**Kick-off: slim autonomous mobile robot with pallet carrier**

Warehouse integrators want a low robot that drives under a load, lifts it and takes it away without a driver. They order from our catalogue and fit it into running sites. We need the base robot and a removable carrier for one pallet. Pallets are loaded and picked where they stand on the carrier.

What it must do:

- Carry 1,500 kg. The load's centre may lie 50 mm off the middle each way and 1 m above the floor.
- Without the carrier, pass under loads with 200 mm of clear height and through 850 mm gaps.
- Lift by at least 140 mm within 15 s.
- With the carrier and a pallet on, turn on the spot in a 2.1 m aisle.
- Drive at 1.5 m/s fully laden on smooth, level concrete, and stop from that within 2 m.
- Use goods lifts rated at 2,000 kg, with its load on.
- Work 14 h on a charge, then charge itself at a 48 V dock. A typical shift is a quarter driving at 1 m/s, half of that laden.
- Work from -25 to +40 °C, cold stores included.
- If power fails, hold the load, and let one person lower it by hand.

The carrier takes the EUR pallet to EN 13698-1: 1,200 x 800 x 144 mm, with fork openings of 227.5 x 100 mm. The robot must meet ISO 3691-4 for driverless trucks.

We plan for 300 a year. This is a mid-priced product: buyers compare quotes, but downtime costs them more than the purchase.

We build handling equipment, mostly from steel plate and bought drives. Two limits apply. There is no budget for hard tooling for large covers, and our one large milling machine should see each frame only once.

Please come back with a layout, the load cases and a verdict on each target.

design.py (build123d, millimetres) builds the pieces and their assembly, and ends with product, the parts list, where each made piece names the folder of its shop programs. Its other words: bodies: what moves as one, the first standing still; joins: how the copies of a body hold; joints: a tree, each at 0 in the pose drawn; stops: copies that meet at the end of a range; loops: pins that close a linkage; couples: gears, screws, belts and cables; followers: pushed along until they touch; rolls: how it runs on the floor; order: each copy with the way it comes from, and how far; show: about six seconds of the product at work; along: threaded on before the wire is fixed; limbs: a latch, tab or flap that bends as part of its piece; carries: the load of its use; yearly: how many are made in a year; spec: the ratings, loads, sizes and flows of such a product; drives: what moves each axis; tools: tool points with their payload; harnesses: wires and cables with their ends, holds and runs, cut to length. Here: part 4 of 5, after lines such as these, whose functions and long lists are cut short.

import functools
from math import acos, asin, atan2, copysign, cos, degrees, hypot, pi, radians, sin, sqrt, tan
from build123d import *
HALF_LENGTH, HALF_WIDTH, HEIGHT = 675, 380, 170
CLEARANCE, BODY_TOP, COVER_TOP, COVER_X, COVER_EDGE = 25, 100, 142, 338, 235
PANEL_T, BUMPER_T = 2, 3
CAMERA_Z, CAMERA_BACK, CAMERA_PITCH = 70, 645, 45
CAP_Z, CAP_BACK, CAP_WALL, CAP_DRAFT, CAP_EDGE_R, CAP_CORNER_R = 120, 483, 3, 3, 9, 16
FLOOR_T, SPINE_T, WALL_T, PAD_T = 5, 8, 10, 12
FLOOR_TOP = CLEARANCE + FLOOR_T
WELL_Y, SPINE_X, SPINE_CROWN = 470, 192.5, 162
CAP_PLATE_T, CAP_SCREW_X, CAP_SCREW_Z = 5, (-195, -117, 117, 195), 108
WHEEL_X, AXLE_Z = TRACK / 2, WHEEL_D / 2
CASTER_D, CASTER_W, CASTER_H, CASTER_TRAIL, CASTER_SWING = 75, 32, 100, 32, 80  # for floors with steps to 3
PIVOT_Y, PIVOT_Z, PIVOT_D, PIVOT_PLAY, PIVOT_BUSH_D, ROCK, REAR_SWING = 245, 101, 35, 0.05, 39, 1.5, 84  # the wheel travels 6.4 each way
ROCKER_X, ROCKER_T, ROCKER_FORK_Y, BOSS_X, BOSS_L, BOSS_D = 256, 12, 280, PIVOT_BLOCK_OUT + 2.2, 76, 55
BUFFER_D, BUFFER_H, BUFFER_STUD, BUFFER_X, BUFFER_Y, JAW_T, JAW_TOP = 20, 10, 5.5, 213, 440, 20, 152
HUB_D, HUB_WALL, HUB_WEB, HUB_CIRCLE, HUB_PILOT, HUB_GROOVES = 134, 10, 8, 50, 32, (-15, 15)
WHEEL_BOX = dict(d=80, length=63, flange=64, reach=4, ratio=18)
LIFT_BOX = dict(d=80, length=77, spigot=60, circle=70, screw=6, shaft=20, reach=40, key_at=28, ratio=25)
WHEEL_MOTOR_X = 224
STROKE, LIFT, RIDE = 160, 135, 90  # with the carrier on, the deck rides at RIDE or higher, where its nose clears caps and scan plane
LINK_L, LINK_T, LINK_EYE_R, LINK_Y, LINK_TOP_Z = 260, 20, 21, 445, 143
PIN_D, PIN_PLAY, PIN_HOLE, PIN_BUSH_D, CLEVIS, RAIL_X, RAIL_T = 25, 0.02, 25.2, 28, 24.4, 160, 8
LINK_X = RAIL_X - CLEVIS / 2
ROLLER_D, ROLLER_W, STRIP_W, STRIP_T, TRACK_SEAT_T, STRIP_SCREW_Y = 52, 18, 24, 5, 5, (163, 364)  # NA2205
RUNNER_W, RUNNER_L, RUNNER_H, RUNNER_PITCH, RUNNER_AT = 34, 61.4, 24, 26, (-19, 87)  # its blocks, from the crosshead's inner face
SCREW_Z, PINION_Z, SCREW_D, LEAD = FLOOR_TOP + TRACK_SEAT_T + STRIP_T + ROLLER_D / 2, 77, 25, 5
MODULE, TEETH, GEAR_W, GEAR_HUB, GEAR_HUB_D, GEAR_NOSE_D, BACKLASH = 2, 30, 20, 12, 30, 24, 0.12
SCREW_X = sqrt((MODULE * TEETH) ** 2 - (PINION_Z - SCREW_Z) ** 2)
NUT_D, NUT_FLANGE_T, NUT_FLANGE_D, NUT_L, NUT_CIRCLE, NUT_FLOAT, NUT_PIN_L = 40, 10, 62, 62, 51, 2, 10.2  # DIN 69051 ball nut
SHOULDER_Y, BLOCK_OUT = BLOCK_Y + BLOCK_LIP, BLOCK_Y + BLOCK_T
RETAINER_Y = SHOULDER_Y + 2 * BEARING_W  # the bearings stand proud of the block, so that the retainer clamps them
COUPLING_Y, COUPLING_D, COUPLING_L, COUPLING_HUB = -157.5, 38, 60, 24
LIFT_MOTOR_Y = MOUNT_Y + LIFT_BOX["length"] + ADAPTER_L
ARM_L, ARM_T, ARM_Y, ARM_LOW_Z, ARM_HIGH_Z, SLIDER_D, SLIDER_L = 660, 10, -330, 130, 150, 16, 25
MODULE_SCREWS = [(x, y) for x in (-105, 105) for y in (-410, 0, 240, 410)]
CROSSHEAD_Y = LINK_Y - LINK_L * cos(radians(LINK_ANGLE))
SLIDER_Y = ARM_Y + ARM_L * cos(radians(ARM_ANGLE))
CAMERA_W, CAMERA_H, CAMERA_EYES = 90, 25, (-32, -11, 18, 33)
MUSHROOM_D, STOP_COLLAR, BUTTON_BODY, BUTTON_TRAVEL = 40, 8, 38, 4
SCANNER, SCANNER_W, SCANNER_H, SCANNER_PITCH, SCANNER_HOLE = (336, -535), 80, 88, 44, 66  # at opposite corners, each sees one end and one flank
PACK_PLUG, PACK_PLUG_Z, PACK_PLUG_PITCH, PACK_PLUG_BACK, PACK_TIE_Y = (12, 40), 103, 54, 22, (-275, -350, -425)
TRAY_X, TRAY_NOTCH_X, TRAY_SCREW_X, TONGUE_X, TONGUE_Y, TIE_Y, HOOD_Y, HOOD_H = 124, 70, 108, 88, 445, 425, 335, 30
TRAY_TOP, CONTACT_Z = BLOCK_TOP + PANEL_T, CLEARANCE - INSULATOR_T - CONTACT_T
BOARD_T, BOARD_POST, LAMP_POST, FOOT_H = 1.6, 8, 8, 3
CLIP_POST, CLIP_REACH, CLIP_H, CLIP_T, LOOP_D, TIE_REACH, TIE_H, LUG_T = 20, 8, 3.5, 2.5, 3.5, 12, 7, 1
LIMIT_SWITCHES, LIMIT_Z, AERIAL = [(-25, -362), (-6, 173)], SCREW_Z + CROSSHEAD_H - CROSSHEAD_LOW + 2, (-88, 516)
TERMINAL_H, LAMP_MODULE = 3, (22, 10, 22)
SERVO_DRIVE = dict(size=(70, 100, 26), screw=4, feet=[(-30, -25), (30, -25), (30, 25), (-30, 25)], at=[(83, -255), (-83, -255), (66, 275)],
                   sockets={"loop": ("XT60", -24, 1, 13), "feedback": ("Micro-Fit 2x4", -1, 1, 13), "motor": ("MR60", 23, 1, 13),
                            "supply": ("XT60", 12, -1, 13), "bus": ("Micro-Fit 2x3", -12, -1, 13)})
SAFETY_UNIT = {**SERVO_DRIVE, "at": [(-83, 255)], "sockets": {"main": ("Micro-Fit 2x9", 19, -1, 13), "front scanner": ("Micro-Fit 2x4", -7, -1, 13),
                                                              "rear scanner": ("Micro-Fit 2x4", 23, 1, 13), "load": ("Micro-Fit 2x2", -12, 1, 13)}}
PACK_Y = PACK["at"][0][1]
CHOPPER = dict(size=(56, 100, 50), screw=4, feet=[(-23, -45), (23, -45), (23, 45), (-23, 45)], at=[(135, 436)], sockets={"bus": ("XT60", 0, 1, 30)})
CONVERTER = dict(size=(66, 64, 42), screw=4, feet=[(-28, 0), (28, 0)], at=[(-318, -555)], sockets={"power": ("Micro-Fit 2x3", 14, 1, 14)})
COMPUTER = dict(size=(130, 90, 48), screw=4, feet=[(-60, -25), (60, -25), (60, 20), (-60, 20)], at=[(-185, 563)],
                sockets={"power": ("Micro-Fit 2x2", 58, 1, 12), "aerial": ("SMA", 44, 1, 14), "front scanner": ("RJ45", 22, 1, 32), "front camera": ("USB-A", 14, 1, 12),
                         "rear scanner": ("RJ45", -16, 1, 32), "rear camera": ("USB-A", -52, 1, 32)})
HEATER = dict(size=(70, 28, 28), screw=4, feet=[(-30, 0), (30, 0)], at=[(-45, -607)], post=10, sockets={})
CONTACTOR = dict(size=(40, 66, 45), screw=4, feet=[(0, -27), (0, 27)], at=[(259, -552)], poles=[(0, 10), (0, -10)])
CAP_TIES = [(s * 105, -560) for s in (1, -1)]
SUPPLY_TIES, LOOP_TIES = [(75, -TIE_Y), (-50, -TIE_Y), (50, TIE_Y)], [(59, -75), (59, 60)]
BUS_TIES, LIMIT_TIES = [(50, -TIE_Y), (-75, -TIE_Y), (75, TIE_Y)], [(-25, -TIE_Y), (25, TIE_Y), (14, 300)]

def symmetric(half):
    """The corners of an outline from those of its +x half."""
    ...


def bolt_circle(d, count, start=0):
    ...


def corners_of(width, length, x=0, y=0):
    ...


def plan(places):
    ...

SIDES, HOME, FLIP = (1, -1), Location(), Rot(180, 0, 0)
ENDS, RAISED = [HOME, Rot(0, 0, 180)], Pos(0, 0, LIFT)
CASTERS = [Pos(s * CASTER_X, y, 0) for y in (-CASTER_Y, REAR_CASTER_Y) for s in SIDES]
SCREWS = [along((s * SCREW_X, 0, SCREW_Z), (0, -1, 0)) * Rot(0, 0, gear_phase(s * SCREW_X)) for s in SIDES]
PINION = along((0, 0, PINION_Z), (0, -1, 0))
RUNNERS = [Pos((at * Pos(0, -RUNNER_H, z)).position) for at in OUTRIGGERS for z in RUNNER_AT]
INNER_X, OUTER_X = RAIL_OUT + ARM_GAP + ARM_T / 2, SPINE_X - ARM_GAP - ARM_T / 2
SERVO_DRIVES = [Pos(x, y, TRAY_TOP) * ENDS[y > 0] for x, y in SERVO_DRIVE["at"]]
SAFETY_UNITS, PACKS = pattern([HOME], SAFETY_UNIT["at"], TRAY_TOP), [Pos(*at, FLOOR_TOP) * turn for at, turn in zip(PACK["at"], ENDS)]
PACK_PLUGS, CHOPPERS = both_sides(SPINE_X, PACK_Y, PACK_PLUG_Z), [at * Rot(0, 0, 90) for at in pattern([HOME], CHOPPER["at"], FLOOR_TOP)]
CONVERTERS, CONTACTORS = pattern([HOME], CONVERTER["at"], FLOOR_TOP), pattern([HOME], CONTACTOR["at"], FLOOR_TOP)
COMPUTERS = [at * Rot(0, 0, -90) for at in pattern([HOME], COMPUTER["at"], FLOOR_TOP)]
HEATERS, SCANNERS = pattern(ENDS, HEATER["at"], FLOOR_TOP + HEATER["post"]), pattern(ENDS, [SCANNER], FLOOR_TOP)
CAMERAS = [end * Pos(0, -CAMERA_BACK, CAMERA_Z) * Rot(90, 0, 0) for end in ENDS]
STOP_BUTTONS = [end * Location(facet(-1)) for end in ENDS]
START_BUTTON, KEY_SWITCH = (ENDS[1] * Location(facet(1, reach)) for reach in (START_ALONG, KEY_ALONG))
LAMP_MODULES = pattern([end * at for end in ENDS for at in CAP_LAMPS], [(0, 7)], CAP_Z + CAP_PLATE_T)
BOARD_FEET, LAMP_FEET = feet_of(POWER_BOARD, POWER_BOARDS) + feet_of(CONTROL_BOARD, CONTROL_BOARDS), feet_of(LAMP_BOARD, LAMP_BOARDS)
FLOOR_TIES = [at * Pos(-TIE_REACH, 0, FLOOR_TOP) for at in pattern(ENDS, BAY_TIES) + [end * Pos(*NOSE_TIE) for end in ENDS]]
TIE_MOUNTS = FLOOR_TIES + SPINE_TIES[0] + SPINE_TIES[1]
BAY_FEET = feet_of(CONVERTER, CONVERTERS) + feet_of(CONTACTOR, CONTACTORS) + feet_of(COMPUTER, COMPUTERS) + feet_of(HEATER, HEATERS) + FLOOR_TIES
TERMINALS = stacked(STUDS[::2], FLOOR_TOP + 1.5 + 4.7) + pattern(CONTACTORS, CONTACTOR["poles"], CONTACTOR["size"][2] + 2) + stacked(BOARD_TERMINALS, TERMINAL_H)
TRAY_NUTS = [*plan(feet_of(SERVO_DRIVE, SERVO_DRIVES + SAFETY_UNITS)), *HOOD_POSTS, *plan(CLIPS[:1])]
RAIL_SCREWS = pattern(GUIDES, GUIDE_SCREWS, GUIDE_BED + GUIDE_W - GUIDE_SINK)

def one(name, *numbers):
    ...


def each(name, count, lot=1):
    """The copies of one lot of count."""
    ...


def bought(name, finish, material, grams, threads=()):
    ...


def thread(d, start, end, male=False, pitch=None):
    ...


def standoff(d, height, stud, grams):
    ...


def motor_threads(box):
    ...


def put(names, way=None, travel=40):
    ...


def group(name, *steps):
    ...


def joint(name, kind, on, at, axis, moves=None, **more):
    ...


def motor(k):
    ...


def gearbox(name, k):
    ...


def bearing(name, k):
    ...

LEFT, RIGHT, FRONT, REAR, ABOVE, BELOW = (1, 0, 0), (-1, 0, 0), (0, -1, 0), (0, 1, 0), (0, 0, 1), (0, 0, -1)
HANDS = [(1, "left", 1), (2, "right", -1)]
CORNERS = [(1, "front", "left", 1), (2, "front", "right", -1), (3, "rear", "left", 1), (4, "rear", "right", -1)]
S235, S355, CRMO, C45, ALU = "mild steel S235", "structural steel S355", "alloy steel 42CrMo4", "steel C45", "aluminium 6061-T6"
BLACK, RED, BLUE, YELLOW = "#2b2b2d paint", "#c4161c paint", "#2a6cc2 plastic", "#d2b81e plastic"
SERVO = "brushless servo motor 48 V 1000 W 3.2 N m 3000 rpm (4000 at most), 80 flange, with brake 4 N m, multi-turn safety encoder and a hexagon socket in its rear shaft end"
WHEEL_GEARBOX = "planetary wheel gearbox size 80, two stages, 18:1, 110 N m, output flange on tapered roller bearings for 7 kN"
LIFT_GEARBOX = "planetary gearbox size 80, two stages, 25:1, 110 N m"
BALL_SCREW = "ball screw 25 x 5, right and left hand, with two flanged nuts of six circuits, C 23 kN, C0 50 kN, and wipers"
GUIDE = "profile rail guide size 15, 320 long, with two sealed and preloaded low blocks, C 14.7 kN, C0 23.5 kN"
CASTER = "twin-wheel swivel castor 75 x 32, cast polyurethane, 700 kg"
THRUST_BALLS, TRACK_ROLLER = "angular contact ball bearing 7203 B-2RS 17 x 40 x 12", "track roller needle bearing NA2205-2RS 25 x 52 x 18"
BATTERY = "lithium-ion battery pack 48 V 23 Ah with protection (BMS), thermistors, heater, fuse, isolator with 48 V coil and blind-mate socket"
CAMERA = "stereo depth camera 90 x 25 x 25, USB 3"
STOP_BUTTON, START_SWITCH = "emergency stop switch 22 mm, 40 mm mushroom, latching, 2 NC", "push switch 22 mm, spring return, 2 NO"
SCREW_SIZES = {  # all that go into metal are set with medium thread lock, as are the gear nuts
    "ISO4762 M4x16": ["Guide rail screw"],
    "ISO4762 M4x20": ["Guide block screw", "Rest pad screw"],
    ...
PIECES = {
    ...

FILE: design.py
    "Motor encoder": bought(SERVO, "black plastic", "PBT", 150),
    "Wheel gearbox": bought(WHEEL_GEARBOX, "steel", "steel", 2300, motor_threads(WHEEL_BOX)),
    "Wheel gearbox input": bought(WHEEL_GEARBOX, "steel", "steel", 130),
    "Wheel gearbox output": bought(WHEEL_GEARBOX, "steel", "steel", 580, [thread(6, (*p, WHEEL_BOX["reach"]), (*p, WHEEL_BOX["reach"] - 11)) for p in bolt_circle(HUB_CIRCLE, 8)]),
    "Lift gearbox": bought(LIFT_GEARBOX, "steel", "steel", 2150, motor_threads(LIFT_BOX) + [thread(6, (*p, 0), (*p, -12)) for p in bolt_circle(LIFT_BOX["circle"], 4, 45)]),
    "Lift gearbox input": bought(LIFT_GEARBOX, "steel", "steel", 150),
    "Lift gearbox output": bought(LIFT_GEARBOX, "steel", "steel", 300),
    "Coupling": bought("Oldham coupling 38 x 60, steel, 80 N m, bores 20 with keyways, for 1 mm of offset", "blackened steel", "steel", 390,
                       [thread(5, (-COUPLING_D / 2, 0, z), (-10, 0, z)) for z in (COUPLING_HUB / 2, COUPLING_L - COUPLING_HUB / 2)]),
    "Ball screw": bought(BALL_SCREW, "steel", "hardened steel", 2750, [thread(16, (0, 0, RETAINER_Y + GEAR_HUB + GEAR_W + 1), (0, 0, RETAINER_Y + GEAR_HUB + GEAR_W + 11), True, 1.5)]),
    "Ball nut": bought(BALL_SCREW, "steel", "hardened steel", 430, [thread(6, (0, NUT_FLANGE_D / 2, NUT_FLANGE_T / 2), (0, NUT_FLANGE_D / 2 - 8, NUT_FLANGE_T / 2))]),
    "Grease nipple": bought("grease nipple DIN 71412 C, M6, 90 degrees", "zinc steel", "steel", 8, [thread(6, (0, 0, 0), (0, 0, -5.5), True)]),
    "Nut flange screw": bought("shoulder screw 5 x 10, M4, with thread lock", "blackened steel", "steel", 4, [thread(4, (0, 0, -NUT_PIN_L), (0, 0, -NUT_PIN_L - 4), True)]),
    "Guide rail": bought(GUIDE, "steel", "hardened steel", 465),
    "Guide block": bought(GUIDE, "steel", "hardened steel", 160, [thread(4, (*p, RUNNER_H), (*p, RUNNER_H - 4.5)) for p in corners_of(RUNNER_PITCH, RUNNER_PITCH)]),
    "Caster plate": bought(CASTER, "zinc steel", "steel", 520),
    "Caster fork": bought(CASTER, "zinc steel", "steel", 500),
    "Caster wheels": bought(CASTER, YELLOW, "polyurethane", 1050),  # each of the two turns on its own
    "Thrust bearing inner": bought(THRUST_BALLS, "steel", "hardened steel", 25),
    "Thrust bearing outer": bought(THRUST_BALLS, "steel", "hardened steel", 40),
    "Ball bearing inner": {"bought": "BEARING 6203"},
    "Ball bearing outer": {"bought": "BEARING 6203"},
    "Track roller inner": bought(TRACK_ROLLER, "steel", "hardened steel", 40),
    "Track roller": bought(TRACK_ROLLER, "steel", "hardened steel", 165),
    "Rocker bush": bought("flanged composite bush ISO 3547 35 x 39 x 26", "bronze", "bronze", 52),
    "Link bush": bought("flanged composite bush ISO 3547 25 x 28 x 11.5", "bronze", "bronze", 15),
    "Scissor bush": bought("flanged composite bush ISO 3547 20 x 23 x 11.5", "bronze", "bronze", 12),
    "Scissor slider": bought("flanged sintered bronze bush 10 x 16 x 25", "bronze", "bronze", 24),
    **dict.fromkeys(["Rocker buffer", "Lift buffer"], bought("polyurethane rubber buffer 20 x 10, 90 Shore A, with M6 stud", "black rubber", "rubber", 8, [thread(6, (0, 0, 0), (0, 0, -BUFFER_STUD), True)])),
    "Pin circlip": {**bought("circlip DIN 471 25 x 1.2", "blackened steel", "spring steel", 2), "flexible": True},
    "Journal circlip": {**bought("circlip DIN 471 17 x 1", "blackened steel", "spring steel", 1), "flexible": True},
    "Gear key": bought("parallel key DIN 6885 A 5 x 5 x 28", "steel", "steel", 5),
    "Motor key": bought("parallel key DIN 6885 A 6 x 6 x 22", "steel", "steel", 6),
    "Coupling key": bought("parallel key DIN 6885 A 6 x 6 x 22", "steel", "steel", 6),
    "Scissor slider screw": bought("shoulder screw 10 x 25, M8, with thread lock", "blackened steel", "steel", 27, [thread(8, (0, 0, -SLIDER_L), (0, 0, -SLIDER_L - 8), True)]),
    "Guard clinch nut": {"bought": "CLINCH M4"},
    "Tray clinch nut": {"bought": "CLINCH M4"},
    "Module washer": {"bought": "ISO7089 M10"},
    "Weld nut": bought("weld nut DIN 929 M10", BLACK, S235, 10, [thread(10, (0, 0, 0), (0, 0, 8))]),
    "Beam end cap": bought("ribbed tube insert 120 x 60", "#9a9a9e plastic", "LDPE", 35),
    "Lid standoff": standoff(5, BODY_TOP - PANEL_T - FLOOR_TOP, FLOOR_T, 42),
    "Pallet": {**bought("EUR 1 pallet 1200 x 800 x 144", "pine", "pine", 25000), "prop": True},
    "Servo drive": bought("servo drive 48 V, 25 A, 60 A peak, CANopen Safety, safe stop 1, safe torque off, safe speed, brake output", "black anodised aluminium", "aluminium", 260),
    "Safety controller": bought("safety controller 24 V, PL e, 12 inputs, 14 outputs, CANopen Safety", "#e2c11c plastic", "PC", 180),
    "Proximity sensor": bought("inductive proximity sensor M12, 4 mm, 24 V, angled lead", "nickel", "brass", 30, [thread(12, (0, 0, 0), (0, 0, 32), True, 1)]),
    "Left battery pack": bought(BATTERY, "#3a3d42 paint", "aluminium", 6500),
    "Right battery pack": bought(BATTERY, "#3a3d42 paint", "aluminium", 6500),
    "Pack plug": bought("blind-mate drawer connector, floating, 2 x 40 A and 4 signal contacts, 100 V", "black plastic", "PBT", 35),
    "Grommet": bought("rubber grommet 20 x 26 for a 10 wall", "black rubber", "rubber", 4),
    "Brake chopper": bought("brake chopper for 48 V, on at 56 V, with resistor 1.5 ohm for 6 kJ a stop and thermal cut-out", "aluminium", "aluminium", 550),
    "Converter": bought("DC-DC converter 48 V to 24 V 15 A, potted", "aluminium", "aluminium", 330),
    "Contactor": bought("sealed DC contactor 100 A, coil 24 V", "black plastic", "PA6-GF30", 150,
                        [thread(5, (*p, CONTACTOR["size"][2] + 2), (*p, CONTACTOR["size"][2] + 11), True) for p in CONTACTOR["poles"]]),
    "Computer": bought("fanless computer 24 V 25 W with CAN, Ethernet, USB 3 and Wi-Fi", "black anodised aluminium", "aluminium", 750),
    "Heater": bought("self-limiting PTC fan heater 24 V 45 W with thermostat and thermal fuse", "aluminium", "aluminium", 70),
    "Heater standoff": {**standoff(4, HEATER["post"], FLOOR_T, 0.5), "material": "PA6-GF30", "finish": "black plastic"},
    "Lamp module": bought("LED module 24 V 1 W, white, self-adhesive, with lead", "white plastic", "PC", 6),
    "Board terminal": bought("solder-in stud terminal M5, 85 A", "tin", "brass", 4, [thread(5, (0, 0, TERMINAL_H), (0, 0, TERMINAL_H + 8), True)]),
    "Aerial": bought("Wi-Fi rod aerial with M5 foot and lead", "black plastic", "ABS", 30, [thread(5, (0, 0, 0), (0, 0, -FLOOR_T), True)]),
    "Safety scanner": bought("safety laser scanner 275 degrees, 24 V 4 W, PL d, to -30 C, with four field inputs and leads", "black plastic", "PC", 670,
                             [thread(5, (*p, 0), (*p, 8)) for p in corners_of(SCANNER_PITCH, SCANNER_PITCH)]),
    "Depth camera": bought(CAMERA, "aluminium", "aluminium", 70, [thread(3, (*p, 0), (*p, 5)) for p in symmetric([(CAMERA_PITCH / 2, 0)])]),
    "Camera window": bought(CAMERA, "#1b1d22 plastic", "PC", 2),
    "Emergency stop": bought(STOP_BUTTON, "#e2c11c plastic", "PA6", 25, [thread(22, (0, 0, 0), (0, 0, -14), True, 1)]),
    "Emergency stop button": bought(STOP_BUTTON, "#d01820 plastic", "PA6", 15),
    "Start switch": bought(START_SWITCH, "black plastic", "PA6", 15, [thread(22, (0, 0, 0), (0, 0, -14), True, 1)]),
    "Start button": bought(START_SWITCH, "#2e9e4f plastic", "PA6", 4),
    "Key switch": bought("key switch 22 mm, off - run - tow, 2 NO", "nickel", "brass", 45, [thread(22, (0, 0, 0), (0, 0, -14), True, 1)]),
    "Switch nut": bought("panel nut M22 x 1", "nickel", "brass", 5, [thread(22, (0, 0, 0), (0, 0, 4), pitch=1)]),
    "Load sensor": bought("diffuse photoelectric sensor 24 V, flat, with lead", "black plastic", "ABS", 12),
    "Insulating bush": bought("nylon shoulder washer M5, 8 x 6", "white plastic", "PA6", 0.4),
    "Tie mount": bought("cable tie mount, screwed, M4", "black plastic", "PA6", 1),
    "Cable clip": bought("P-clip 3.5 mm", "black plastic", "PA6", 0.5),
    "Board standoff": standoff(3, BOARD_POST, FLOOR_T, 1.5),
    "Hood standoff": standoff(4, HOOD_H, 6, 9),
    "Clip standoff": standoff(4, CLIP_POST, 6, 6),
    "Clinch standoff": {"bought": "STANDOFF M3x8"},
    "Contact stud": {"bought": "STUD M5x25", "finish": "bronze"},
    "Stud nut": {"bought": "ISO4032 M5", "finish": "brass"},
    "Terminal nut": {"bought": "ISO4032 M5", "finish": "brass"},
    "Proximity sensor nut": {"bought": "ISO4035 M12x1", "finish": "nickel"},
    **{name: {"bought": size, "finish": "blackened steel"} for size, names in SCREW_SIZES.items() for name in names},
}

BEAM_NAMES = each("Front beam", 2) + each("Rear beam", 2)
LENSES = {1: ["Left head lens-1", "Right head lens-1"], 2: ["Right tail lens-1", "Left tail lens-1"]}
DECK_PARTS = each("Deck skirt", 2) + each("Deck web", 2) + each("Deck rib", 2) + each("Inner deck rib", 2) + each("Weld nut", len(MODULE_SCREWS))
BULKHEADS = ["Bulkhead-1", "Rear bulkhead-1"]

BODIES = {
    "frame": ["Floor-1"],
    "deck": ["Deck plate-1", *DECK_PARTS, *each("Module dowel", 2), *each("Module washer", len(MODULE_SCREWS)), *each("Module screw", len(MODULE_SCREWS)),
             *each("Top pin", 4), *each("Pin circlip", 4), *each("Scissor bush", 2),
             "Carrier plate-1", "Carrier tail-1", *BEAM_NAMES, *each("Beam end cap", 6), "Left pallet stop-1", "Right pallet stop-1", *each("Front stop base", 2),
             "Rear pallet stop-1", "Backstop-1", *each("Beam end plate", 2), *each("Rear stop screw", 4), *each("Pallet stop screw", 4), *each("Pallet stop nut", 4), "Pallet-1",
             "Nose guard-1", *each("Guard clinch nut", 2), "Nose panel-1", *each("Nose panel screw", 2), *each("Nose curtain", 2), *each("Curtain strip", 2), *each("Curtain screw", 6),
             "Load sensor-1", *each("Load sensor screw", 2), "Cable clip-2", "Clip screw-2"],
    "jackshaft": ["Jackshaft-1", "Coupling-1", *each("Coupling key", 2), *each("Coupling set screw", 2), "Lift gearbox output-1", "Lift gear-3", "Gear key-3", "Gear lock nut-3", *one("Ball bearing inner", 3, 4)],
    "lift rotor": ["Motor rotor-3", "Motor key-3", "Lift gearbox input-1", "Hand drive rod-1", "Hand drive spindle-1", *one("Ball bearing inner", 5, 6), "Journal circlip-3"],
}
JOINTS = [
    joint("lift", "slide", "frame", (0, 0, HEIGHT + LIFT), ABOVE, "deck", range=[-LIFT, STROKE - LIFT]),
    joint("jackshaft", "hinge", "frame", (0, -SHOULDER_Y, PINION_Z), FRONT),
    joint("lift rotor", "hinge", "frame", (0, LIFT_MOTOR_Y, PINION_Z), FRONT),
]
JOINS = [
    *[[name, "Floor-1", "weld"] for name in (*each("Spine", 2), *BULKHEADS, *each("Partition", 4), "Front shell-1", "Rear shell-1", *each("Motor pan", 2), *each("Track seat", 4), *each("Rail seat", 4))],  # MAG fillets
    *[[spine, wall, "weld"] for spine in each("Spine", 2) for wall in BULKHEADS],
    ["Front shell-1", "Bulkhead-1", "weld"], ["Rear shell-1", "Rear bulkhead-1", "weld"],
    *[[name, "Deck plate-1", "weld"] for name in DECK_PARTS],  # on mandrels through the pin holes; the stitches keep 40 away from these
    *[[name, "Deck plate-1", "press"] for name in each("Module dowel", 2)],
    *[[name, "Carrier plate-1", "weld"] for name in (*BEAM_NAMES, "Carrier tail-1", "Nose guard-1")],
    *[[plug, beam, "press"] for plug, beam in zip(each("Beam end cap", 6), BEAM_NAMES * 2)],
    *[["Pallet-1", beam, "rests"] for beam in BEAM_NAMES],
    ["Left pallet stop-1", "Front stop base-1", "weld"], ["Right pallet stop-1", "Front stop base-2", "weld"],
    *[[name, "Power board-1", "solder"] for name in each("Board terminal", 2)],
    *[[name, "Drive tray-1", "press"] for name in each("Tray clinch nut", len(TRAY_NUTS))],
    *[[name, "Jackshaft-1", "press"] for name in one("Ball bearing inner", 3, 4)],
    *[[name, "Hand drive spindle-1", "press"] for name in one("Ball bearing inner", 5, 6)],
    ["Hand drive rod-1", "Hand drive spindle-1", "glue"],  # retaining compound; its other end floats in the motor's shaft
]
LOOPS, DRIVES = [], []
STOPS = [{"joint": "lift", "at": -LIFT, "between": ["Deck plate-1", "Rest pad-1"]},
         {"joint": "lift", "at": STROKE - LIFT, "between": ["Crosshead-1", "Lift buffer-1"]}]
COUPLES = [
    # The motor drives gears, screws and all four nuts; the train is listed from one nut back to the motor
    {"follows": "left screw", "drive": "front crosshead", "ratio": -360 / LEAD, "between": ["Ball screw-1", "Ball nut-1"], "unit": True},
    {"follows": "jackshaft", "drive": "left screw", "ratio": -1, "between": ["Lift gear-3", "Lift gear-1"]},
    {"follows": "right screw", "drive": "jackshaft", "ratio": -1, "between": ["Lift gear-2", "Lift gear-3"]},
    {"follows": "lift rotor", "drive": "jackshaft", "ratio": LIFT_BOX["ratio"], "between": ["Lift gearbox input-1", "Lift gearbox output-1"], "unit": True},
]
CROSSHEAD_RANGE = [LINK_Y - sqrt(LINK_L ** 2 - (LINK_TOP_Z + lift - SCREW_Z) ** 2) - CROSSHEAD_Y for lift in (0, STROKE)]

for k, end, e in ((1, "front", -1), (2, "rear", 1)):
    BODIES[f"{end} crosshead"] = [f"Crosshead-{k}", *each("Ball nut", 2, k), *each("Nut flange screw", 8, k), *each("Grease nipple", 2, k), *each("Track roller inner", 2, k),
                                  *each("Roller end plate", 2, k), *each("Roller end screw", 2, k), *each("Outrigger", 2, k), *each("Guide block", 4, k), *each("Guide block screw", 16, k)]
    JOINTS.append(joint(f"{end} crosshead", "slide", "frame", (0, e * CROSSHEAD_Y, SCREW_Z), (0, e, 0), range=CROSSHEAD_RANGE))
    STOPS.append({"joint": f"{end} crosshead", "at": CROSSHEAD_RANGE[1], "between": [f"Crosshead-{k}", f"Lift buffer-{2 * k}"]})
    BODIES[f"{end} stop button"] = [f"Emergency stop button-{k}"]
    button = Plane(STOP_BUTTONS[k - 1])
    JOINTS.append(joint(f"{end} stop button", "slide", "frame", button.origin, -button.z_dir, range=[0, BUTTON_TRAVEL], holds_by=[f"Emergency stop-{k}", f"Emergency stop button-{k}"]))
    JOINS += [
        *[[name, f"Cap-{k}", "glue"] for name in (*LENSES[k], f"Status window-{k}", *each("Cap post", 4, k), *each("Corner post", 4, k))],  # elastic polyurethane adhesive
        *[[name, f"Crosshead-{k}", "weld"] for name in each("Outrigger", 2, k)],
        *[[name, f"Cap plate-{k}", "press"] for name in each("Clinch standoff", 4, k)],
        *[[name, f"Cap plate-{k}", "glue"] for name in each("Lamp module", 3, k)],
        *[[name, f"Charging contact-{k}", "press"] for name in each("Contact stud", 2, k)],
    ]

for k, hand, s in HANDS:
    BODIES |= {
        f"{hand} rocker": [f"Rocker arm-{k}", f"Rocker boss-{k}", f"Rear caster seat-{k}", *each("Rocker bush", 2, k), *each("Rocker buffer", 2, k), f"Wheel gearbox-{k}",
                           *each("Wheel gearbox screw", 4, k), f"Motor stator-{k}", f"Motor brake-{k}", f"Motor encoder-{k}", *each("Motor screw", 4, k),
                           f"Caster plate-{k + 2}", *each("Rear caster screw", 4, k), *each("Caster nut", 4, k + 2)],
        f"{hand} wheel": [f"Wheel hub-{k}", f"Tyre-{k}", *each("Wheel screw", 8, k), f"Wheel gearbox output-{k}"],
        f"{hand} rotor": [f"Motor rotor-{k}", f"Motor key-{k}", f"Wheel gearbox input-{k}"],
        f"{hand} screw": [f"Ball screw-{k}", *each("Thrust bearing inner", 2, k), f"Ball bearing inner-{k}", f"Journal circlip-{k}", f"Lift gear-{k}", f"Gear key-{k}", f"Gear lock nut-{k}"],
        f"{hand} inner scissor": [f"Inner scissor arm-{k}", f"Scissor pin-{k}", f"Scissor bush-{k + 2}", f"Scissor slider screw-{k}", f"Scissor slider-{k}"],
        f"{hand} outer scissor": [f"Outer scissor arm-{k}", *one("Scissor pin", k + 2, k + 4), f"Scissor slider screw-{k + 2}", f"Scissor slider-{k + 2}"],
    }
    JOINTS += [
        joint(f"{hand} rocker", "hinge", "frame", (s * (BOSS_X + BOSS_L / 2), PIVOT_Y, PIVOT_Z), LEFT, range=[-ROCK, ROCK], holds_by="load"),
        joint(f"{hand} wheel", "hinge", f"{hand} rocker", (s * WHEEL_X, 0, AXLE_Z), LEFT),
        joint(f"{hand} rotor", "hinge", f"{hand} rocker", (s * WHEEL_MOTOR_X, 0, AXLE_Z), LEFT),
        joint(f"{hand} screw", "hinge", "frame", (s * SCREW_X, -SHOULDER_Y, SCREW_Z), FRONT),
        joint(f"{hand} outer scissor", "hinge", "frame", (s * SPINE_X, ARM_Y, ARM_LOW_Z), LEFT),
        joint(f"{hand} inner scissor", "hinge", f"{hand} outer scissor", (s * INNER_X, (ARM_Y + SLIDER_Y) / 2, (ARM_LOW_Z + ARM_HIGH_Z + LIFT) / 2), LEFT),
    ]
    LOOPS += [
        {"between": [f"{hand} inner scissor", "deck"], "at": [s * INNER_X, ARM_Y, ARM_HIGH_Z + LIFT], "axis": LEFT},
        {"between": ["frame", f"{hand} inner scissor"], "type": "slot", "along": REAR, "at": [s * (SPINE_X + SPINE_T / 2), SLIDER_Y, ARM_LOW_Z], "axis": LEFT},
        {"between": ["deck", f"{hand} outer scissor"], "type": "slot", "along": REAR, "at": [s * (RAIL_X + RAIL_T / 2), SLIDER_Y, ARM_HIGH_Z + LIFT], "axis": LEFT},
    ]
    # The floor sets the rocker while the load's middle lies ahead of the pivot. Behind it, the upper buffers put the frame on the rear casters before its tail can touch.
    STOPS += [{"joint": f"{hand} rocker", "at": at, "between": [buffer, f"Rocker stop-{k}"]} for at, buffer in zip((ROCK, -ROCK), each("Rocker buffer", 2, k))]
    COUPLES.append({"follows": f"{hand} rotor", "drive": f"{hand} wheel", "ratio": WHEEL_BOX["ratio"], "between": [f"Wheel gearbox input-{k}", f"Wheel gearbox output-{k}"], "unit": True})
    DRIVES.append({"joint": f"{hand} wheel", "by": motor(k)[:2], "rated": 54, "peak": 130, "speed": 1300, "brake": True})
    JOINS += [
        *[[name, f"Spine-{k}", "weld"] for name in (*one("Partition", k, k + 2), f"Spine doubler-{k}", f"Rocker stop-{k}")],
        [f"Front caster seat-{k}", "Bulkhead-1", "weld"], [f"Front caster seat-{k}", f"Partition-{k}", "weld"],
        [f"Rocker stop-{k}", "Rear bulkhead-1", "weld"],
        [f"Rocker boss-{k}", f"Rocker arm-{k}", "weld"], [f"Rear caster seat-{k}", f"Rocker arm-{k}", "weld"],
        *[[name, f"Rocker boss-{k}", "press"] for name in each("Rocker bush", 2, k)],
        [f"Tyre-{k}", f"Wheel hub-{k}", "overmould"],
        *[[name, f"Ball screw-{k}", "press"] for name in (*each("Thrust bearing inner", 2, k), f"Ball bearing inner-{k}")],
        [f"Scissor bush-{k}", f"Deck rib-{k}", "press"], [f"Scissor bush-{k + 2}", f"Inner scissor arm-{k}", "press"], [f"Scissor bush-{k + 4}", f"Spine-{k}", "press"],
        ["Backstop-1", f"Rear beam-{k}", "weld"], [f"Beam end plate-{k}", f"Rear beam-{k}", "weld"], [f"Guard clinch nut-{k}", "Nose guard-1", "press"],
    ]

for k, end, hand, s in CORNERS:
    e, corner = (-1 if end == "front" else 1), f"{end} {hand}"
    x, y = plan(CASTERS)[k - 1]
    BODIES |= {f"{corner} link": [f"Push link-{k}", *each("Link bush", 4, k)], f"{corner} roller": [f"Track roller-{k}"],
               f"{corner} swivel": [f"Caster fork-{k}"], f"{corner} caster": [f"Caster wheels-{k}"]}
    JOINTS += [
        joint(f"{corner} link", "hinge", f"{end} crosshead", (s * LINK_X, e * CROSSHEAD_Y, SCREW_Z), LEFT),
        joint(f"{corner} roller", "hinge", f"{end} crosshead", (s * (RAIL_X + ROLLER_W / 2), e * CROSSHEAD_Y, SCREW_Z), LEFT),
        joint(f"{corner} swivel", "hinge", "frame" if end == "front" else f"{hand} rocker", (x, y, 86), ABOVE),
        joint(f"{corner} caster", "hinge", f"{corner} swivel", (x, y - CASTER_TRAIL, CASTER_D / 2), LEFT),
    ]
    LOOPS.append({"between": [f"{corner} link", "deck"], "at": [s * LINK_X, e * LINK_Y, LINK_TOP_Z + LIFT], "axis": LEFT})
    JOINS += [[name, f"Push link-{k}", "press"] for name in each("Link bush", 4, k)]

# The lift's force, as its drive limits it, is that at the bottom of the stroke, where the links lie flattest; at the top it is seven times as much.
DRIVES.append({"joint": "lift", "by": motor(3)[:2], "rated": 18500, "peak": 32000, "speed": 20, "brake": True})


def caster_steps(k, screws):
    nuts = each("Caster nut", 4, k)
    return [put([f"Caster {part}-{k}" for part in ("plate", "fork", "wheels")], BELOW, 100), put(screws, ABOVE),
            *[{"put": pair, "path": [[0, 0, -11], [s * 20, 0, 0], [0, 0, -100]]} for pair, s in ((nuts[1:3], 1), (nuts[::3], -1))]]


def rocker_steps(k, hand, s):
    out, inward = (s, 0, 0), (-s, 0, 0)
    return [
        group(f"{hand} motor", put(motor(k)), put(f"Motor key-{k}", ABOVE, 10)),
        group(f"{hand} wheel", put(f"Wheel hub-{k}"), {"put": [f"Tyre-{k}"], "in_place": "poured"}),
        group(f"{hand} rocker", put(f"Rocker arm-{k}"), put(f"Rocker boss-{k}", out, 60), put(f"Rear caster seat-{k}", REAR, 80),
              put(f"Rocker bush-{2 * k - 1}", inward), put(f"Rocker bush-{2 * k}", out), put(f"Rocker buffer-{2 * k - 1}", ABOVE), put(f"Rocker buffer-{2 * k}", BELOW),
              put(gearbox("Wheel", k), inward, 90), put(each("Wheel gearbox screw", 4, k), inward), put(f"@{hand} motor", inward), put(each("Motor screw", 4, k), inward, 150),
              put(f"@{hand} wheel", out, 90), put(each("Wheel screw", 8, k), out)),
        put(f"@{hand} rocker", out, 320), put(f"Rocker end plate-{k}", out), put(f"Rocker end screw-{k}", out),
        *caster_steps(k, each("Caster screw", 4, k)), *caster_steps(k + 2, each("Rear caster screw", 4, k)),
    ]


def link_steps(k, s):
    out, bushes = (s, 0, 0), each("Link bush", 4, k)
    return [group(f"link {k}", put(f"Push link-{k}"), put(bushes[:2], out), put(bushes[2:], (-s, 0, 0))), put(f"@link {k}", out, 50),
            put([f"Track roller inner-{k}", f"Track roller-{k}"], out), put(f"Roller end plate-{k}", out), put(f"Roller end screw-{k}", out)]


def scissor_steps(k, hand, s):
    """On the deck, which lies on the bench."""
    out, inward = (s, 0, 0), (-s, 0, 0)
    return [group(f"{hand} scissor", put(f"Inner scissor arm-{k}"), put(f"Scissor bush-{k + 2}", out), put(f"Outer scissor arm-{k}", out), put(f"Scissor pin-{k + 2}", inward)),
            put(f"Scissor bush-{k}", out, 15), put(f"@{hand} scissor", BELOW, 100), put(f"Scissor pin-{k}", inward, 70),
            put(f"Scissor slider-{k + 2}", inward, 70), put(f"Scissor slider screw-{k + 2}", inward, 70)]


def deck_steps(k, hand, s):
    """All from the side, under the raised deck."""
    out = (s, 0, 0)
    return [put(f"Scissor pin-{k + 4}", out),
            *[{"put": [f"{name}-{k}"], "path": [[s * way, 0, 0], [0, 0, 60], [s * 200, 0, 0]]} for name, way in (("Scissor slider", SLIDER_L), ("Scissor slider screw", 35))],
            put(one("Top pin", k, k + 2), out, 96), put(one("Pin circlip", k, k + 2), (-s, 0, 0), 10),
            {"put": [f"{hand.title()} side cover-1"], "path": [[0, 0, 28], [s * 150, 0, 0]]}, put(each("Panel screw", 4, k + 2), out),
            put(f"{hand.title()} side panel-1", out, 60), put(each("Panel screw", 4, k), out)]


def button_steps(parts, k, place):
    out = Plane(place).z_dir
    return [put(parts, out, 60), put(f"Switch nut-{k}", -out)]


def sensor_steps(k, end, out, inward):
    return [group(f"{end} camera", put(f"Camera bracket-{k}"), put([f"Depth camera-{k}", f"Camera window-{k}"], out), put(each("Camera screw", 2, k), inward)),
            put(f"@{end} camera", ABOVE, 80), put(f"Safety scanner-{k}", ABOVE, 80), *button_steps([f"Emergency stop-{k}", f"Emergency stop button-{k}"], k, STOP_BUTTONS[k - 1])]


def cap_steps(k, end, out, inward):
    return [group(f"{end} cap plate", put(f"Cap plate-{k}"), put(each("Clinch standoff", 4, k), BELOW), put(each("Lamp module", 3, k), ABOVE),
                  put(each("Lamp board", 2, k), ABOVE), put(each("Lamp board screw", 4, k), ABOVE)),
            group(f"{end} cap", put(f"Cap-{k}"), put(LENSES[k], (0, -inward[1], 1)), put(f"Status window-{k}", inward, 10), put(each("Cap post", 4, k) + each("Corner post", 4, k), BELOW, 50),
                  put(f"@{end} cap plate", BELOW, 50), put(each("Cap post screw", 8, k), BELOW)),
            put(f"Bay cover-{k}", ABOVE, 80), put(each("Bay cover screw", 4, k) + each("Cap support screw", 4, k), ABOVE), put(each("Cap support nut", 4, k), ABOVE),
            put(f"@{end} cap", ABOVE, 80), put(each("Cap plate screw", 4, k), out, 200)]


# Each weldment is coated between its last weld and the first piece that is screwed or pressed to it
ORDER = [
    put("Floor-1"), put(each("Track seat", 4) + each("Rail seat", 4), ABOVE), put(each("Spine", 2), ABOVE), put(each("Motor pan", 2), BELOW),
    group("front walls", put("Bulkhead-1"), put(each("Front caster seat", 2), REAR), put(each("Partition", 2), REAR)), put("@front walls", ABOVE, 140),
    put(["Rear bulkhead-1", *each("Partition", 2, 2)], ABOVE, 140), put(each("Spine doubler", 2) + each("Rocker stop", 2), ABOVE, 140), put(["Front shell-1", "Rear shell-1"], ABOVE, 130),
    put("Stub axle-1", RIGHT, 130), put("Stub axle-2", LEFT, 130), put("Pivot block-1", LEFT, 120), put("Pivot block-2", RIGHT, 120),
    put(each("Wear strip", 4), ABOVE, 140), put(each("Wear strip screw", 8), ABOVE), put("Scissor bush-5", RIGHT), put("Scissor bush-6", LEFT),
    put(["Pack plug-1", *one("Tie mount", 11, 12, 13)], RIGHT), put(["Pack plug-2", *one("Tie mount", 14, 15, 16)], LEFT), put(each("Well screw", 5, 1), RIGHT), put(each("Well screw", 5, 2), LEFT),
    put(each("Grommet", 2), FRONT), put("Brake chopper-1", ABOVE, 140), put(one("Well screw", 11, 12, 13, 14), ABOVE),
    put(each("Guide rail", 4), ABOVE, 140), put(each("Guide rail screw", len(RAIL_SCREWS)), ABOVE),
    *[{"put": one("Guide block", k, k + 2), "path": [[0, -RUNNERS[k - 1].position.Y, 0], [0, 0, 140]]} for k in (1, 2, 5, 6)],
    group("lift motor", put(motor(3)), put("Motor key-3", ABOVE, 10)),
    group("lift gearmotor", put("Gearbox mount-1"), put(gearbox("Lift", 1), REAR, 60), put(each("Lift gearbox screw", 4), FRONT), put("Coupling key-1", ABOVE, 10),
          put("@lift motor", REAR), put(each("Motor screw", 4, 3), REAR, 150)),
    group("jackshaft", put("Jackshaft-1"), put("Coupling key-2", ABOVE), put("Coupling-1", REAR), put("Coupling set screw-1", BELOW)),
    *[group(f"block {k}", put(f"Bearing block-{k}"), put(each("Lift buffer", 2, k), inward)) for k, inward in ((1, REAR), (2, FRONT))],
    *[group(f"crosshead {k}", put(f"Crosshead-{k}"), put(each("Outrigger", 2, k), inward)) for k, inward in ((1, REAR), (2, FRONT))],
    group("hand spindle", put("Hand drive spindle-1"), *[put(bearing("Ball", k), REAR, 90) for k in (5, 6)], put("Journal circlip-3", REAR, 70), put("Hand drive rod-1", FRONT)),
    group("lift drive", put("@crosshead 1"), put(["Ball screw-1", *one("Ball nut", 1, 3)], REAR, 200), put(["Ball screw-2", *one("Ball nut", 2, 4)], REAR, 200),
          put("@crosshead 2", REAR, 250), put(each("Nut flange screw", 8, 1), REAR), put(each("Nut flange screw", 8, 2), FRONT), put(each("Grease nipple", 4), ABOVE),
          put("@block 1", FRONT, 90), put("@block 2", REAR), *[put(bearing("Thrust", k), FRONT, 80) for k in (1, 2, 3, 4)],
          *[put(bearing("Ball", k), REAR) for k in (1, 2)], put(each("Journal circlip", 2), REAR), *[put(bearing("Ball", k), FRONT) for k in (3, 4)],
          put("@jackshaft", REAR, 200), *[put(f"Gear key-{k}", at.x_axis.direction, 60) for k, at in enumerate([*SCREWS, PINION], 1)],
          put("Bearing retainer-1", FRONT, 50), put(each("Retainer screw", 6), FRONT), *[put(f"Lift gear-{k}", FRONT, 50) for k in (3, 1, 2)], put(each("Gear lock nut", 3), FRONT),
          put("Gear guard-1", FRONT), put(each("Gear guard screw", 2), FRONT),
          put("@lift gearmotor", REAR), put("Coupling set screw-2", BELOW), put("@hand spindle", REAR, 320),
          put("Spindle keeper-1", REAR, 70), put(each("Keeper screw", 2), REAR), *[step for k, _, _, s in CORNERS for step in link_steps(k, s)]),
    put("@lift drive", ABOVE, 150), put(each("Guide block screw", 4 * len(RUNNERS)), ABOVE),
    put(each("Block shim", 4), ABOVE, 60), put(each("Block screw", 4, 1), LEFT), put(each("Block screw", 4, 2), RIGHT), put(each("Mount screw", 2), BELOW),
    put("Rocker shaft-1", LEFT, 500), put(each("Pivot set screw", 4), ABOVE), *[step for hand in HANDS for step in rocker_steps(*hand)],
    *[step for k in (1, 2) for step in (group(f"contact {k}", put(f"Charging contact-{k}"), put(each("Contact stud", 2, k), BELOW), put(f"Contact insulator-{k}", ABOVE)), put(f"@contact {k}", BELOW))],
    put(each("Insulating bush", 4), ABOVE), put(each("Stud nut", 4), ABOVE), put(each("Lid standoff", 16) + each("Board standoff", len(BOARD_FEET)) + ["Aerial-1"], ABOVE),
    *button_steps(["Start switch-1", "Start button-1"], 3, START_BUTTON), *button_steps(["Key switch-1"], 4, KEY_SWITCH), put(each("Heater standoff", 4), ABOVE),
    put("Left battery pack-1", LEFT, 190), put("Right battery pack-1", RIGHT, 190), put(each("Pack screw", 4), ABOVE),
    put(["Converter-1", "Contactor-1", "Computer-1", *each("Heater", 2), *each("Tie mount", len(FLOOR_TIES))], ABOVE, 120), put(each("Bay screw", len(BAY_FEET)), ABOVE),
    group("power board", put("Power board-1"), put(each("Board terminal", 2), ABOVE)), put("@power board", ABOVE, 80),
    put(each("Control board", 2), ABOVE, 80), put(each("Board screw", len(BOARD_FEET)), ABOVE),
    *sensor_steps(1, "front", FRONT, REAR), *sensor_steps(2, "rear", REAR, FRONT), put(each("Camera bracket screw", 4), ABOVE), put(each("Scanner screw", 8), BELOW),
    *[group(f"proximity sensor {k}", put(f"Proximity sensor-{k}"), put(f"Proximity sensor nut-{k}", BELOW)) for k in (1, 2)],
    group("tray", put("Drive tray-1"), put(each("Tray clinch nut", len(TRAY_NUTS)), BELOW),
          put([*each("Servo drive", 3), "Safety controller-1"], ABOVE), put(each("Drive screw", 16), ABOVE), put([*each("Hood standoff", 6), "Clip standoff-1"], ABOVE),
          put("@proximity sensor 1", ABOVE), put("@proximity sensor 2", ABOVE), put(one("Proximity sensor nut", 3, 4), BELOW)),
    put("@tray", ABOVE, 220), put(each("Tray screw", 6), ABOVE), put(each("Terminal nut", len(TERMINALS)), ABOVE),
    *cap_steps(1, "front", FRONT, REAR), *cap_steps(2, "rear", REAR, FRONT),
    put("Hood-1", ABOVE, 200), put(each("Hood screw", 6), ABOVE), put("Cable clip-1", ABOVE), put("Clip screw-1", ABOVE), put(each("Rest pad", 4), ABOVE), put(each("Rest pad screw", 8), ABOVE),
    group("deck", put("Deck plate-1"), put(each("Weld nut", len(MODULE_SCREWS)), BELOW), put(each("Deck rib", 2), BELOW), put(each("Inner deck rib", 2), BELOW), put(each("Deck web", 2), BELOW),
          put(each("Deck skirt", 2), BELOW), put(each("Module dowel", 2), ABOVE), put(["Cable clip-2", "Load sensor-1"], BELOW), put(["Clip screw-2", *each("Load sensor screw", 2)], BELOW),
          *[step for hand in HANDS for step in scissor_steps(*hand)]),
    put("@deck", ABOVE, 110), *[step for hand in HANDS for step in deck_steps(*hand)],
    group("left stop", put("Left pallet stop-1"), put("Front stop base-1", REAR, 80)),
    group("right stop", put("Right pallet stop-1"), put("Front stop base-2", REAR, 80)),
    group("carrier", put("Carrier plate-1"), put(BEAM_NAMES, ABOVE), put("Carrier tail-1", BELOW), put("Nose guard-1", FRONT, 290), put("Backstop-1", ABOVE, 60), put(each("Beam end plate", 2), REAR),
          put(each("Beam end cap", 4), FRONT), put(one("Beam end cap", 5, 6), REAR), put(each("Guard clinch nut", 2), REAR), put("Nose panel-1", FRONT), put(each("Nose panel screw", 2), FRONT),
          put("@left stop", ABOVE), put("@right stop", ABOVE), put(each("Pallet stop screw", 4), ABOVE), put(each("Pallet stop nut", 4), BELOW), put("Rear pallet stop-1", REAR), put(each("Rear stop screw", 4), REAR),
          *[put(names, (s, 0, 0)) for k, _, s in HANDS for names in (f"Nose curtain-{k}", f"Curtain strip-{k}", each("Curtain screw", 3, k))]),
    put("@carrier", ABOVE, 110), put(each("Module washer", len(MODULE_SCREWS)), ABOVE), put(each("Module screw", len(MODULE_SCREWS)), ABOVE), put("Pallet-1", ABOVE, 220),
]


# Wiring. The nets of each socket, from pin 1:
BUS, COMPUTER_PINS = ["+24V_BUS", "GND", "CANH", "CANL", "STOA", "STOB"], ["+24V_PC", "GND", "CANH", "CANL"]
TRUNK = ["+24V", "+24V", "GND", "GND", "CANH", "CANL", "WAKE", "STOPA", "STOPB", "STOA", "STOB", "LIMIT", "COIL", "RESET", "TOW", "+24V_SAFE", "GND"]
LINK = [*TRUNK[:7], "COIL", "PRE", "DOCK"]
BMS, CONVERTER_PINS, COIL_PINS = ["CANH", "CANL", "ISOLATOR", "GND"], ["VAUX", "GND", "VCONV", "GND", "GND", "VCONV"], ["COIL", "GND"]
STOP_PINS, START_PINS, KEY_PINS = ["+24V_IO", "STOPA", "+24V_IO", "STOPB"], ["+24V_IO", "RESET"], ["WAKE", "GND", "+24V_IO", "TOW"]
SCANNER_PINS = ["+24V_SAFE", "GND", "OSSDA", "OSSDB", "FIELD1", "FIELD2", "FIELD3", "FIELD4"]
LAMP_PINS, STATUS_PINS, HEATER_PINS = ["+24V_LAMP", "LAMP"], ["+24V_LAMP", "STATUS"], ["+24V_HEAT", "HEAT"]
LIMIT_PINS, LOAD_PINS, CAP_PINS = ["+24V_IO", "GND", "LIMIT"], ["+24V_SAFE", "GND", "LOAD"], 2 * LAMP_PINS + STATUS_PINS
PHASES, FEEDBACK = ["U", "V", "W"], ["+5V", "0V", "DATA+", "DATA-", "BRAKE+", "BRAKE-"]
COLOURS = {"+24V": "red", "GND": "black", "CANH": "yellow", "CANL": "green", "WAKE": "violet", "COIL": "orange", "RESET": "pink", "STOA": "white", "STOB": "brown",
           "STOPA": "grey", "STOPB": "blue", "OSSDA": "white", "OSSDB": "brown", "PRE": "grey", "DOCK": "blue", "LAMP": "blue", "HEAT": "white", "LIMIT": "white",
           "LOAD": "white", "U": "brown", "V": "black", "W": "grey", "0V": "black", "DATA+": "yellow", "DATA-": "green", "BRAKE+": "white", "BRAKE-": "brown",
           "ISOLATOR": "violet", "TOW": "green", "STATUS": "green", "FIELD1": "yellow", "FIELD2": "green", "FIELD3": "grey", "FIELD4": "pink"}


def spot(place, *point):
    return list((place * Pos(*point)).position)


def way(place, *direction):
    return list((place * Pos(*direction)).position - place.position)


def end_on(copy, by, place, at, out, row=LEFT, **more):
    return {"on": copy, "by": by, "at": spot(place, *at), "out": way(place, *out), "row": way(place, *row), **more}


def socket(copy, unit, place, name):
    plug, x, face, z = unit["sockets"][name]
    return end_on(copy, plug, place, (x, face * unit["size"][1] / 2, z), (0, face, 0), keyed="label")


def drive_socket(k, name):
    return socket(f"Servo drive-{k}", SERVO_DRIVE, SERVO_DRIVES[k - 1], name)


def control(k, number):
    return {"board": f"Control board-{k}", "ref": f"J{number}", "keyed": "label"}


def power(number, **more):
    return {"board": "Power board-1", "ref": f"J{number}", "keyed": "label", **more}


def computer(name):
    return socket("Computer-1", COMPUTER, COMPUTERS[0], name)


def safety(name):
    return socket("Safety controller-1", SAFETY_UNIT, SAFETY_UNITS[0], name)


def tray_tie(point, d):
    return {"tie": "Drive tray-1", "at": [*point, TRAY_TOP + d / 2], "along": REAR}


def floor_tie(k, d):
    return {"tie": f"Tie mount-{k}", "at": spot(TIE_MOUNTS[k - 1], TIE_REACH, 0, TIE_H + d / 2), "along": way(TIE_MOUNTS[k - 1], *LEFT)}


def run(*stations, place=HOME, **more):
    return {"via": [spot(place, *station) if isinstance(station, tuple) else station for station in stations], **more}


def wires(start, end, nets, size, amps, skip=0):
    """Wires pin for pin, past the first skip pins at the start."""
    return [[net, f"{start}.{skip + pin}", f"{end}.{pin}", f"{size} {COLOURS.get(net, 'red')}", amps] for pin, net in enumerate(nets, 1)]


def cable(kind, d, start, end, nets=(), amps=0.1, skip=0):
    cores = [[net, str(skip + pin), str(pin), COLOURS.get(net, "red"), amps] for pin, net in enumerate(nets, 1) if net]
    return {"kind": kind, "d": d, "from": start, "to": end, **({"cores": cores} if cores else {"amps": amps})}


def can_pair(start, end, pin):
    """CAN from a trunk or link plug to the other end's pin and the one after it."""
    cores = [[net, str(TRUNK.index(net) + 1), str(pin + k), COLOURS[net], 0.1] for k, net in enumerate(("CANH", "CANL"))]
    return {"kind": "2x0.14 twisted-pair cable", "d": 3, "from": start, "to": end, "cores": cores}


def harness(name, ends, runs, holds=None, wires=(), cables=(), after="Tray screw-1"):
    return {"name": name, "after": after, "ends": ends, "holds": holds or {}, "runs": runs, "wires": list(wires), "cables": list(cables)}


def off_the_tray(x, y, to_x, z=84):
    """From a tie on the tray's tongue down through the bulkhead, and across the bay to above a socket."""
    turn = 1 if to_x > x else -1
    return [(x, -460, 122), (x, -500, z + 8), (x + turn * 18, max(y, -536), z), (to_x - turn * 14, y, z)]


def motor_harnesses(k, name, phases, feedback, out):
    ends = {lead: {"motor": end_on(f"Motor encoder-{k}", "lead", HOME, at, out), "drive": drive_socket(k, lead)} for lead, at in (("motor", phases), ("feedback", feedback))}
    power_l, feedback_l = MOTOR_LEADS[k - 1]
    return [harness(f"{name} motor", ends["motor"], [run("motor", power_l, "drive", cover="braid")], wires=wires("motor", "drive", PHASES, "AWG12 silicone", 24)),
            harness(f"{name} feedback", ends["feedback"], [run("motor", feedback_l, "drive")], cables=[cable("6x0.25 screened robot cable", 6.1, "motor", "drive", FEEDBACK, 0.5)])]


def drive_bus(k, name, board, number, length, x, y):
    return harness(f"{name} drive bus", {"drive": drive_socket(k, "bus"), "board": control(board, number)},
                   [run("drive", TIE_Y - abs(SERVO_DRIVE["at"][k - 1][1]) - SERVO_DRIVE["size"][1] / 2, "tie", length, *off_the_tray(x, y, -120), "board", place=ENDS[board - 1])],
                   {"tie": tray_tie(BUS_TIES[k - 1], 6)}, cables=[cable("6x0.25 twisted-pair cable", 5.6, "drive", "board", BUS, 0.6)])


def drive_supply(k, name, length, *stations):
    return harness(f"{name} drive supply", {"drive": drive_socket(k, "supply"), "board": power(4 + k)}, [run("drive", 115, "tie", length, *stations, "board")],
                   {"tie": tray_tie(SUPPLY_TIES[k - 1], 9)}, wires("drive", "board", ["GND", f"V{name.upper()}"], "AWG12 silicone", 18))


def bay_harnesses(k, name):
    """What both end bays have alike."""
    end, cap, s = ENDS[k - 1], f"Cap plate-{k}", SIDES[k - 1]
    lamp_plug = {"by": "JST SM 6", "at": spot(end, -45, -505, 136), "row": REAR}
    lamp_ties = {hand: {"tie": cap, "at": spot(end, *at, CAP_Z + CAP_PLATE_T + 1.5), "along": LEFT} for hand, at in zip(("a", "b"), CAP_TIES)}
    leads = {"beam 1": ((-11, 5, 11), RIGHT), "beam 2": ((11, 5, 11), LEFT), "status": ((0, 10, 7), REAR)}
    modules = {lead: end_on(f"Lamp module-{n + 1}", "lead", LAMP_MODULES[n], *leads[lead], ABOVE) for n, lead in enumerate(leads, 3 * k - 3)}
    return [
        harness(f"{name} stop", {"button": switch_end(f"Emergency stop-{k}", STOP_BUTTONS[k - 1]), "board": control(k, 4)},
                [run("button", 85, (-245, -560, 74), "board", place=end)], wires=wires("button", "board", STOP_PINS, "AWG22", 0.02)),
        harness(f"{name} heater", {"heater": end_on(f"Heater-{k}", "lead", HEATERS[k - 1], (-HEATER["size"][0] / 2, 9, 20), RIGHT, ABOVE), "board": control(k, 7)},
                [run("heater", 60, (-108, -594, 72), "board", place=end)], wires=wires("heater", "board", HEATER_PINS, "AWG22 silicone", 1.9)),
        harness(f"{name} lamp lead", {"board": control(k, 8), "plug": {**lamp_plug, "out": [-s, 0, 0], "mates": f"{name} lamps.plug"}},
                [run("board", 130, (-112, -514, 70), (-87, -506, 95), (-84, -505, 125), "plug", place=end)], wires=wires("board", "plug", CAP_PINS, "AWG26", 0.08)),
        harness(f"{name} lamps", {"plug": {**lamp_plug, "out": [s, 0, 0], "mates": f"{name} lamp lead.plug", "after": f"@{name.lower()} cap"}, **modules,
                                  **{f"lamp {n}": {"board": f"Lamp board-{2 * k - 2 + n}", "ref": "J1"} for n in (1, 2)}},
                [run("plug", 45, "fork"), run("fork", 118, "a", 135, (180, -600, 145), "lamp 1", place=end), run("fork", 118, "b", 135, (-180, -600, 145), "lamp 2", place=end),
                 run("lamp 1", 80, (185, -628, 150), (172, -642, 142), "beam 1", place=end), run("lamp 2", 80, (-185, -628, 150), (-172, -642, 142), "beam 2", place=end), run("fork", 140, "status")],
                {"fork": {"at": spot(end, 0, -525, 132), "along": REAR}, **lamp_ties},
                [wire for n in (1, 2) for wire in wires("plug", f"lamp {n}", LAMP_PINS, "AWG26", 0.08, 2 * n - 2) + wires(f"lamp {n}", f"beam {n}", LAMP_PINS, "AWG26", 0.04, 2)]
                + wires("plug", "status", STATUS_PINS, "AWG26", 0.04, 4), after=f"Lamp board screw-{4 * k}"),
    ]


def limit_harness(k, name, ties, *stations):
    sensor = end_on(f"Proximity sensor-{k}", "lead", Pos(*LIMIT_SWITCHES[k - 1], LIMIT_Z) * ENDS[k - 1], (0, -7, 37), FRONT)
    return harness(f"{name} limit", {"sensor": sensor, "board": control(k, 9)}, [run("sensor", *stations, 240, *off_the_tray(-25, -547, -116, 68), "board", place=ENDS[k - 1])],
                   {tie: tray_tie(at, 4) for tie, at in ties.items()}, cables=[cable("3x0.14 cable", 3.5, "sensor", "board", LIMIT_PINS, 0.02)])


def pack_ends(k, hand):
    plug = end_on(f"{hand} battery pack-1", "heavy-duty 6", HOME, (SIDES[k - 1] * (SPINE_X - TIE_H - 5), PACK_Y - PACK_PLUG[1] / 2, PACK_PLUG_Z), FRONT, drawn=f"Pack plug-{k}", amps=40, mm2=4)
    return {"pack": plug, "inlet": power(k), "bms inlet": power(7 + k)}


def pack_ties(k):
    """Along the spine's inner face, between the track roller and the scissor."""
    return {tie: floor_tie(n, 10) for n, tie in enumerate(("p", "q", "tie"), len(FLOOR_TIES) + 3 * k - 2)}


def lug(k, out):
    return end_on(["Stud nut-1", "Stud nut-3", "Contactor-1", "Contactor-1", *each("Board terminal", 2)][k - 1], "ring M5", TERMINALS[k - 1], (0, 0, 0), out, ABOVE)


def scanner_lead(k, z):
    return end_on(f"Safety scanner-{k}", "lead", SCANNERS[k - 1], (-SCANNER_W / 2, 32, z), RIGHT, REAR)


def switch_end(copy, place):
    return end_on(copy, "solder", place, (0, 0, -BUTTON_BODY), BELOW, REAR, pitch=4)


MOTOR_LEADS = [(205, 205), (210, 210), (120, 135)]
PACK_WIRES, PACK_CABLES = wires("pack", "inlet", ["GND", "VBAT"], "AWG12 silicone", 20), [cable("4x0.14 twisted-pair cable", 4, "pack", "bms inlet", BMS, skip=2)]
PACK_RUN = run("pack", 61, "p", 75, "q", 75, "tie", cover="braid")
SAFETY_WIRES = [("rear", 16), ("rear", 17), *[("front", pin) for pin in range(8, 14)], *[("rear", pin) for pin in (8, 9, 10, 11, 14, 15)]]
CAMERA_DATA = [end_on(f"Depth camera-{k}", "USB-C", at, (CAMERA_W / 2, 0, CAMERA_H / 2), LEFT, ABOVE) for k, at in enumerate(CAMERAS, 1)]

HARNESSES = [
    harness("Left pack", pack_ends(1, "Left"),
            [PACK_RUN, run("tie", 130, (170, -475, 79), (160, -506, 88), "inlet"), run("tie", 130, (168, -475, 73), (152, -500, 76), "bms inlet")],
            pack_ties(1), PACK_WIRES, PACK_CABLES),
    harness("Front bay", {**pack_ends(2, "Right"), "link": power(11), "control": control(1, 10), "feed": power(12), "converter": socket("Converter-1", CONVERTER, CONVERTERS[0], "power")},
            [PACK_RUN, run("tie", 140, (-171, -475, 76), (-158, -495, 54), "a"), run("converter", 200, (-280, -498, 46), (-200, -503, 42), "a", cover="sleeve"),
             run("control", 90, (-160, -506, 72), (-148, -496, 52), "a"), run("a", 120, "b", cover="braid"), run("b", 105, (37, -502, 62), (55, -512, 76), "link"),
             run("b", 130, (62, -502, 52), (81, -510, 74), "feed"), run("b", 152, (77, -499, 46), (101, -502, 72), "bms inlet"), run("b", 195, (87, -498, 44), (119, -500, 84), "inlet")],
            {**pack_ties(2), "a": floor_tie(1, 13), "b": floor_tie(2, 13)},
            PACK_WIRES + wires("feed", "converter", CONVERTER_PINS, "AWG18", 4.8) + wires("link", "control", LINK, "AWG18", 4.2)[:4] + wires("link", "control", LINK, "AWG24", 0.2)[6:],
            [*PACK_CABLES, can_pair("link", "control", 5)]),
    harness("Contactor in", {"board": lug(5, LEFT), "pole": lug(3, RIGHT)}, [run("board", 70, "pole")], wires=wires("board", "pole", ["VBAT"], "AWG10 silicone", 36)),
    harness("Contactor out", {"board": lug(6, LEFT), "pole": lug(4, RIGHT)}, [run("board", 90, "pole")], wires=wires("board", "pole", ["VDRIVE"], "AWG10 silicone", 36)),
    harness("Contactor coil", {"coil": end_on("Contactor-1", "lead", CONTACTORS[0] * Rot(0, 0, 135), (CONTACTOR["size"][0] / 2, 0, 30), LEFT, REAR), "board": power(10)},
            [run("coil", 65, (212, -520, 70), "board")], wires=wires("coil", "board", COIL_PINS, "AWG22", 0.2)),
    harness("Charge", {"board": power(7), "plus": lug(1, RIGHT), "minus": lug(2, LEFT)},
            [run("board", 110, (82, -604, 86), (96, -616, 58), "plus"), run("board", 125, (52, -608, 86), (40, -626, 50), "tie", 122, (-70, -637, 35), "minus")], {"tie": floor_tie(9, 5)},
            wires=[["GND", "board.1", "minus.1", "AWG12 silicone black", 25], ["VDOCK", "board.2", "plus.1", "AWG12 silicone red", 25]], after="Board screw-1"),
    drive_supply(1, "Left", 160, (75, -460, 122), (75, -500, 98), (68, -532, 90)), drive_supply(2, "Right", 250, *off_the_tray(-50, -572, 55, 88)),
    harness("Lift drive supply", {"left": drive_socket(1, "loop"), "lift": drive_socket(3, "loop")}, [run("left", 120, "a", 136, "b", 160, "lift")],
            {tie: tray_tie(at, 9) for tie, at in zip("ab", LOOP_TIES)}, wires("left", "lift", ["GND", "VLEFT"], "AWG12 silicone", 18)),
    harness("Brake chopper", {"drive": drive_socket(3, "supply"), "chopper": socket("Brake chopper-1", CHOPPER, CHOPPERS[0], "bus")},
            [run("drive", 100, "tie", 135, (50, 462, 116), (42, 458, 80), (48, 440, 62), "chopper")], {"tie": tray_tie(SUPPLY_TIES[2], 9)}, wires("drive", "chopper", ["GND", "VLEFT"], "AWG12 silicone", 5)),
    drive_bus(1, "Left", 1, 3, 330, 50, -574), drive_bus(2, "Right", 1, 2, 180, -75, -534), drive_bus(3, "Lift", 2, 2, 180, -75, -534),
    *motor_harnesses(1, "Left", (95, -14, 122), (83, -14, 122), FRONT), *motor_harnesses(2, "Right", (-85, -14, 122), (-97, -14, 122), FRONT),
    *motor_harnesses(3, "Lift", (-6, 110, 124), (7, 110, 124), REAR),
    *bay_harnesses(1, "Front"), *bay_harnesses(2, "Rear"),
    limit_harness(1, "Upper", {"a": LIMIT_TIES[0]}, 63, "a"), limit_harness(2, "Lower", {"a": LIMIT_TIES[2], "b": LIMIT_TIES[1]}, 126, "a", 127, "b"),
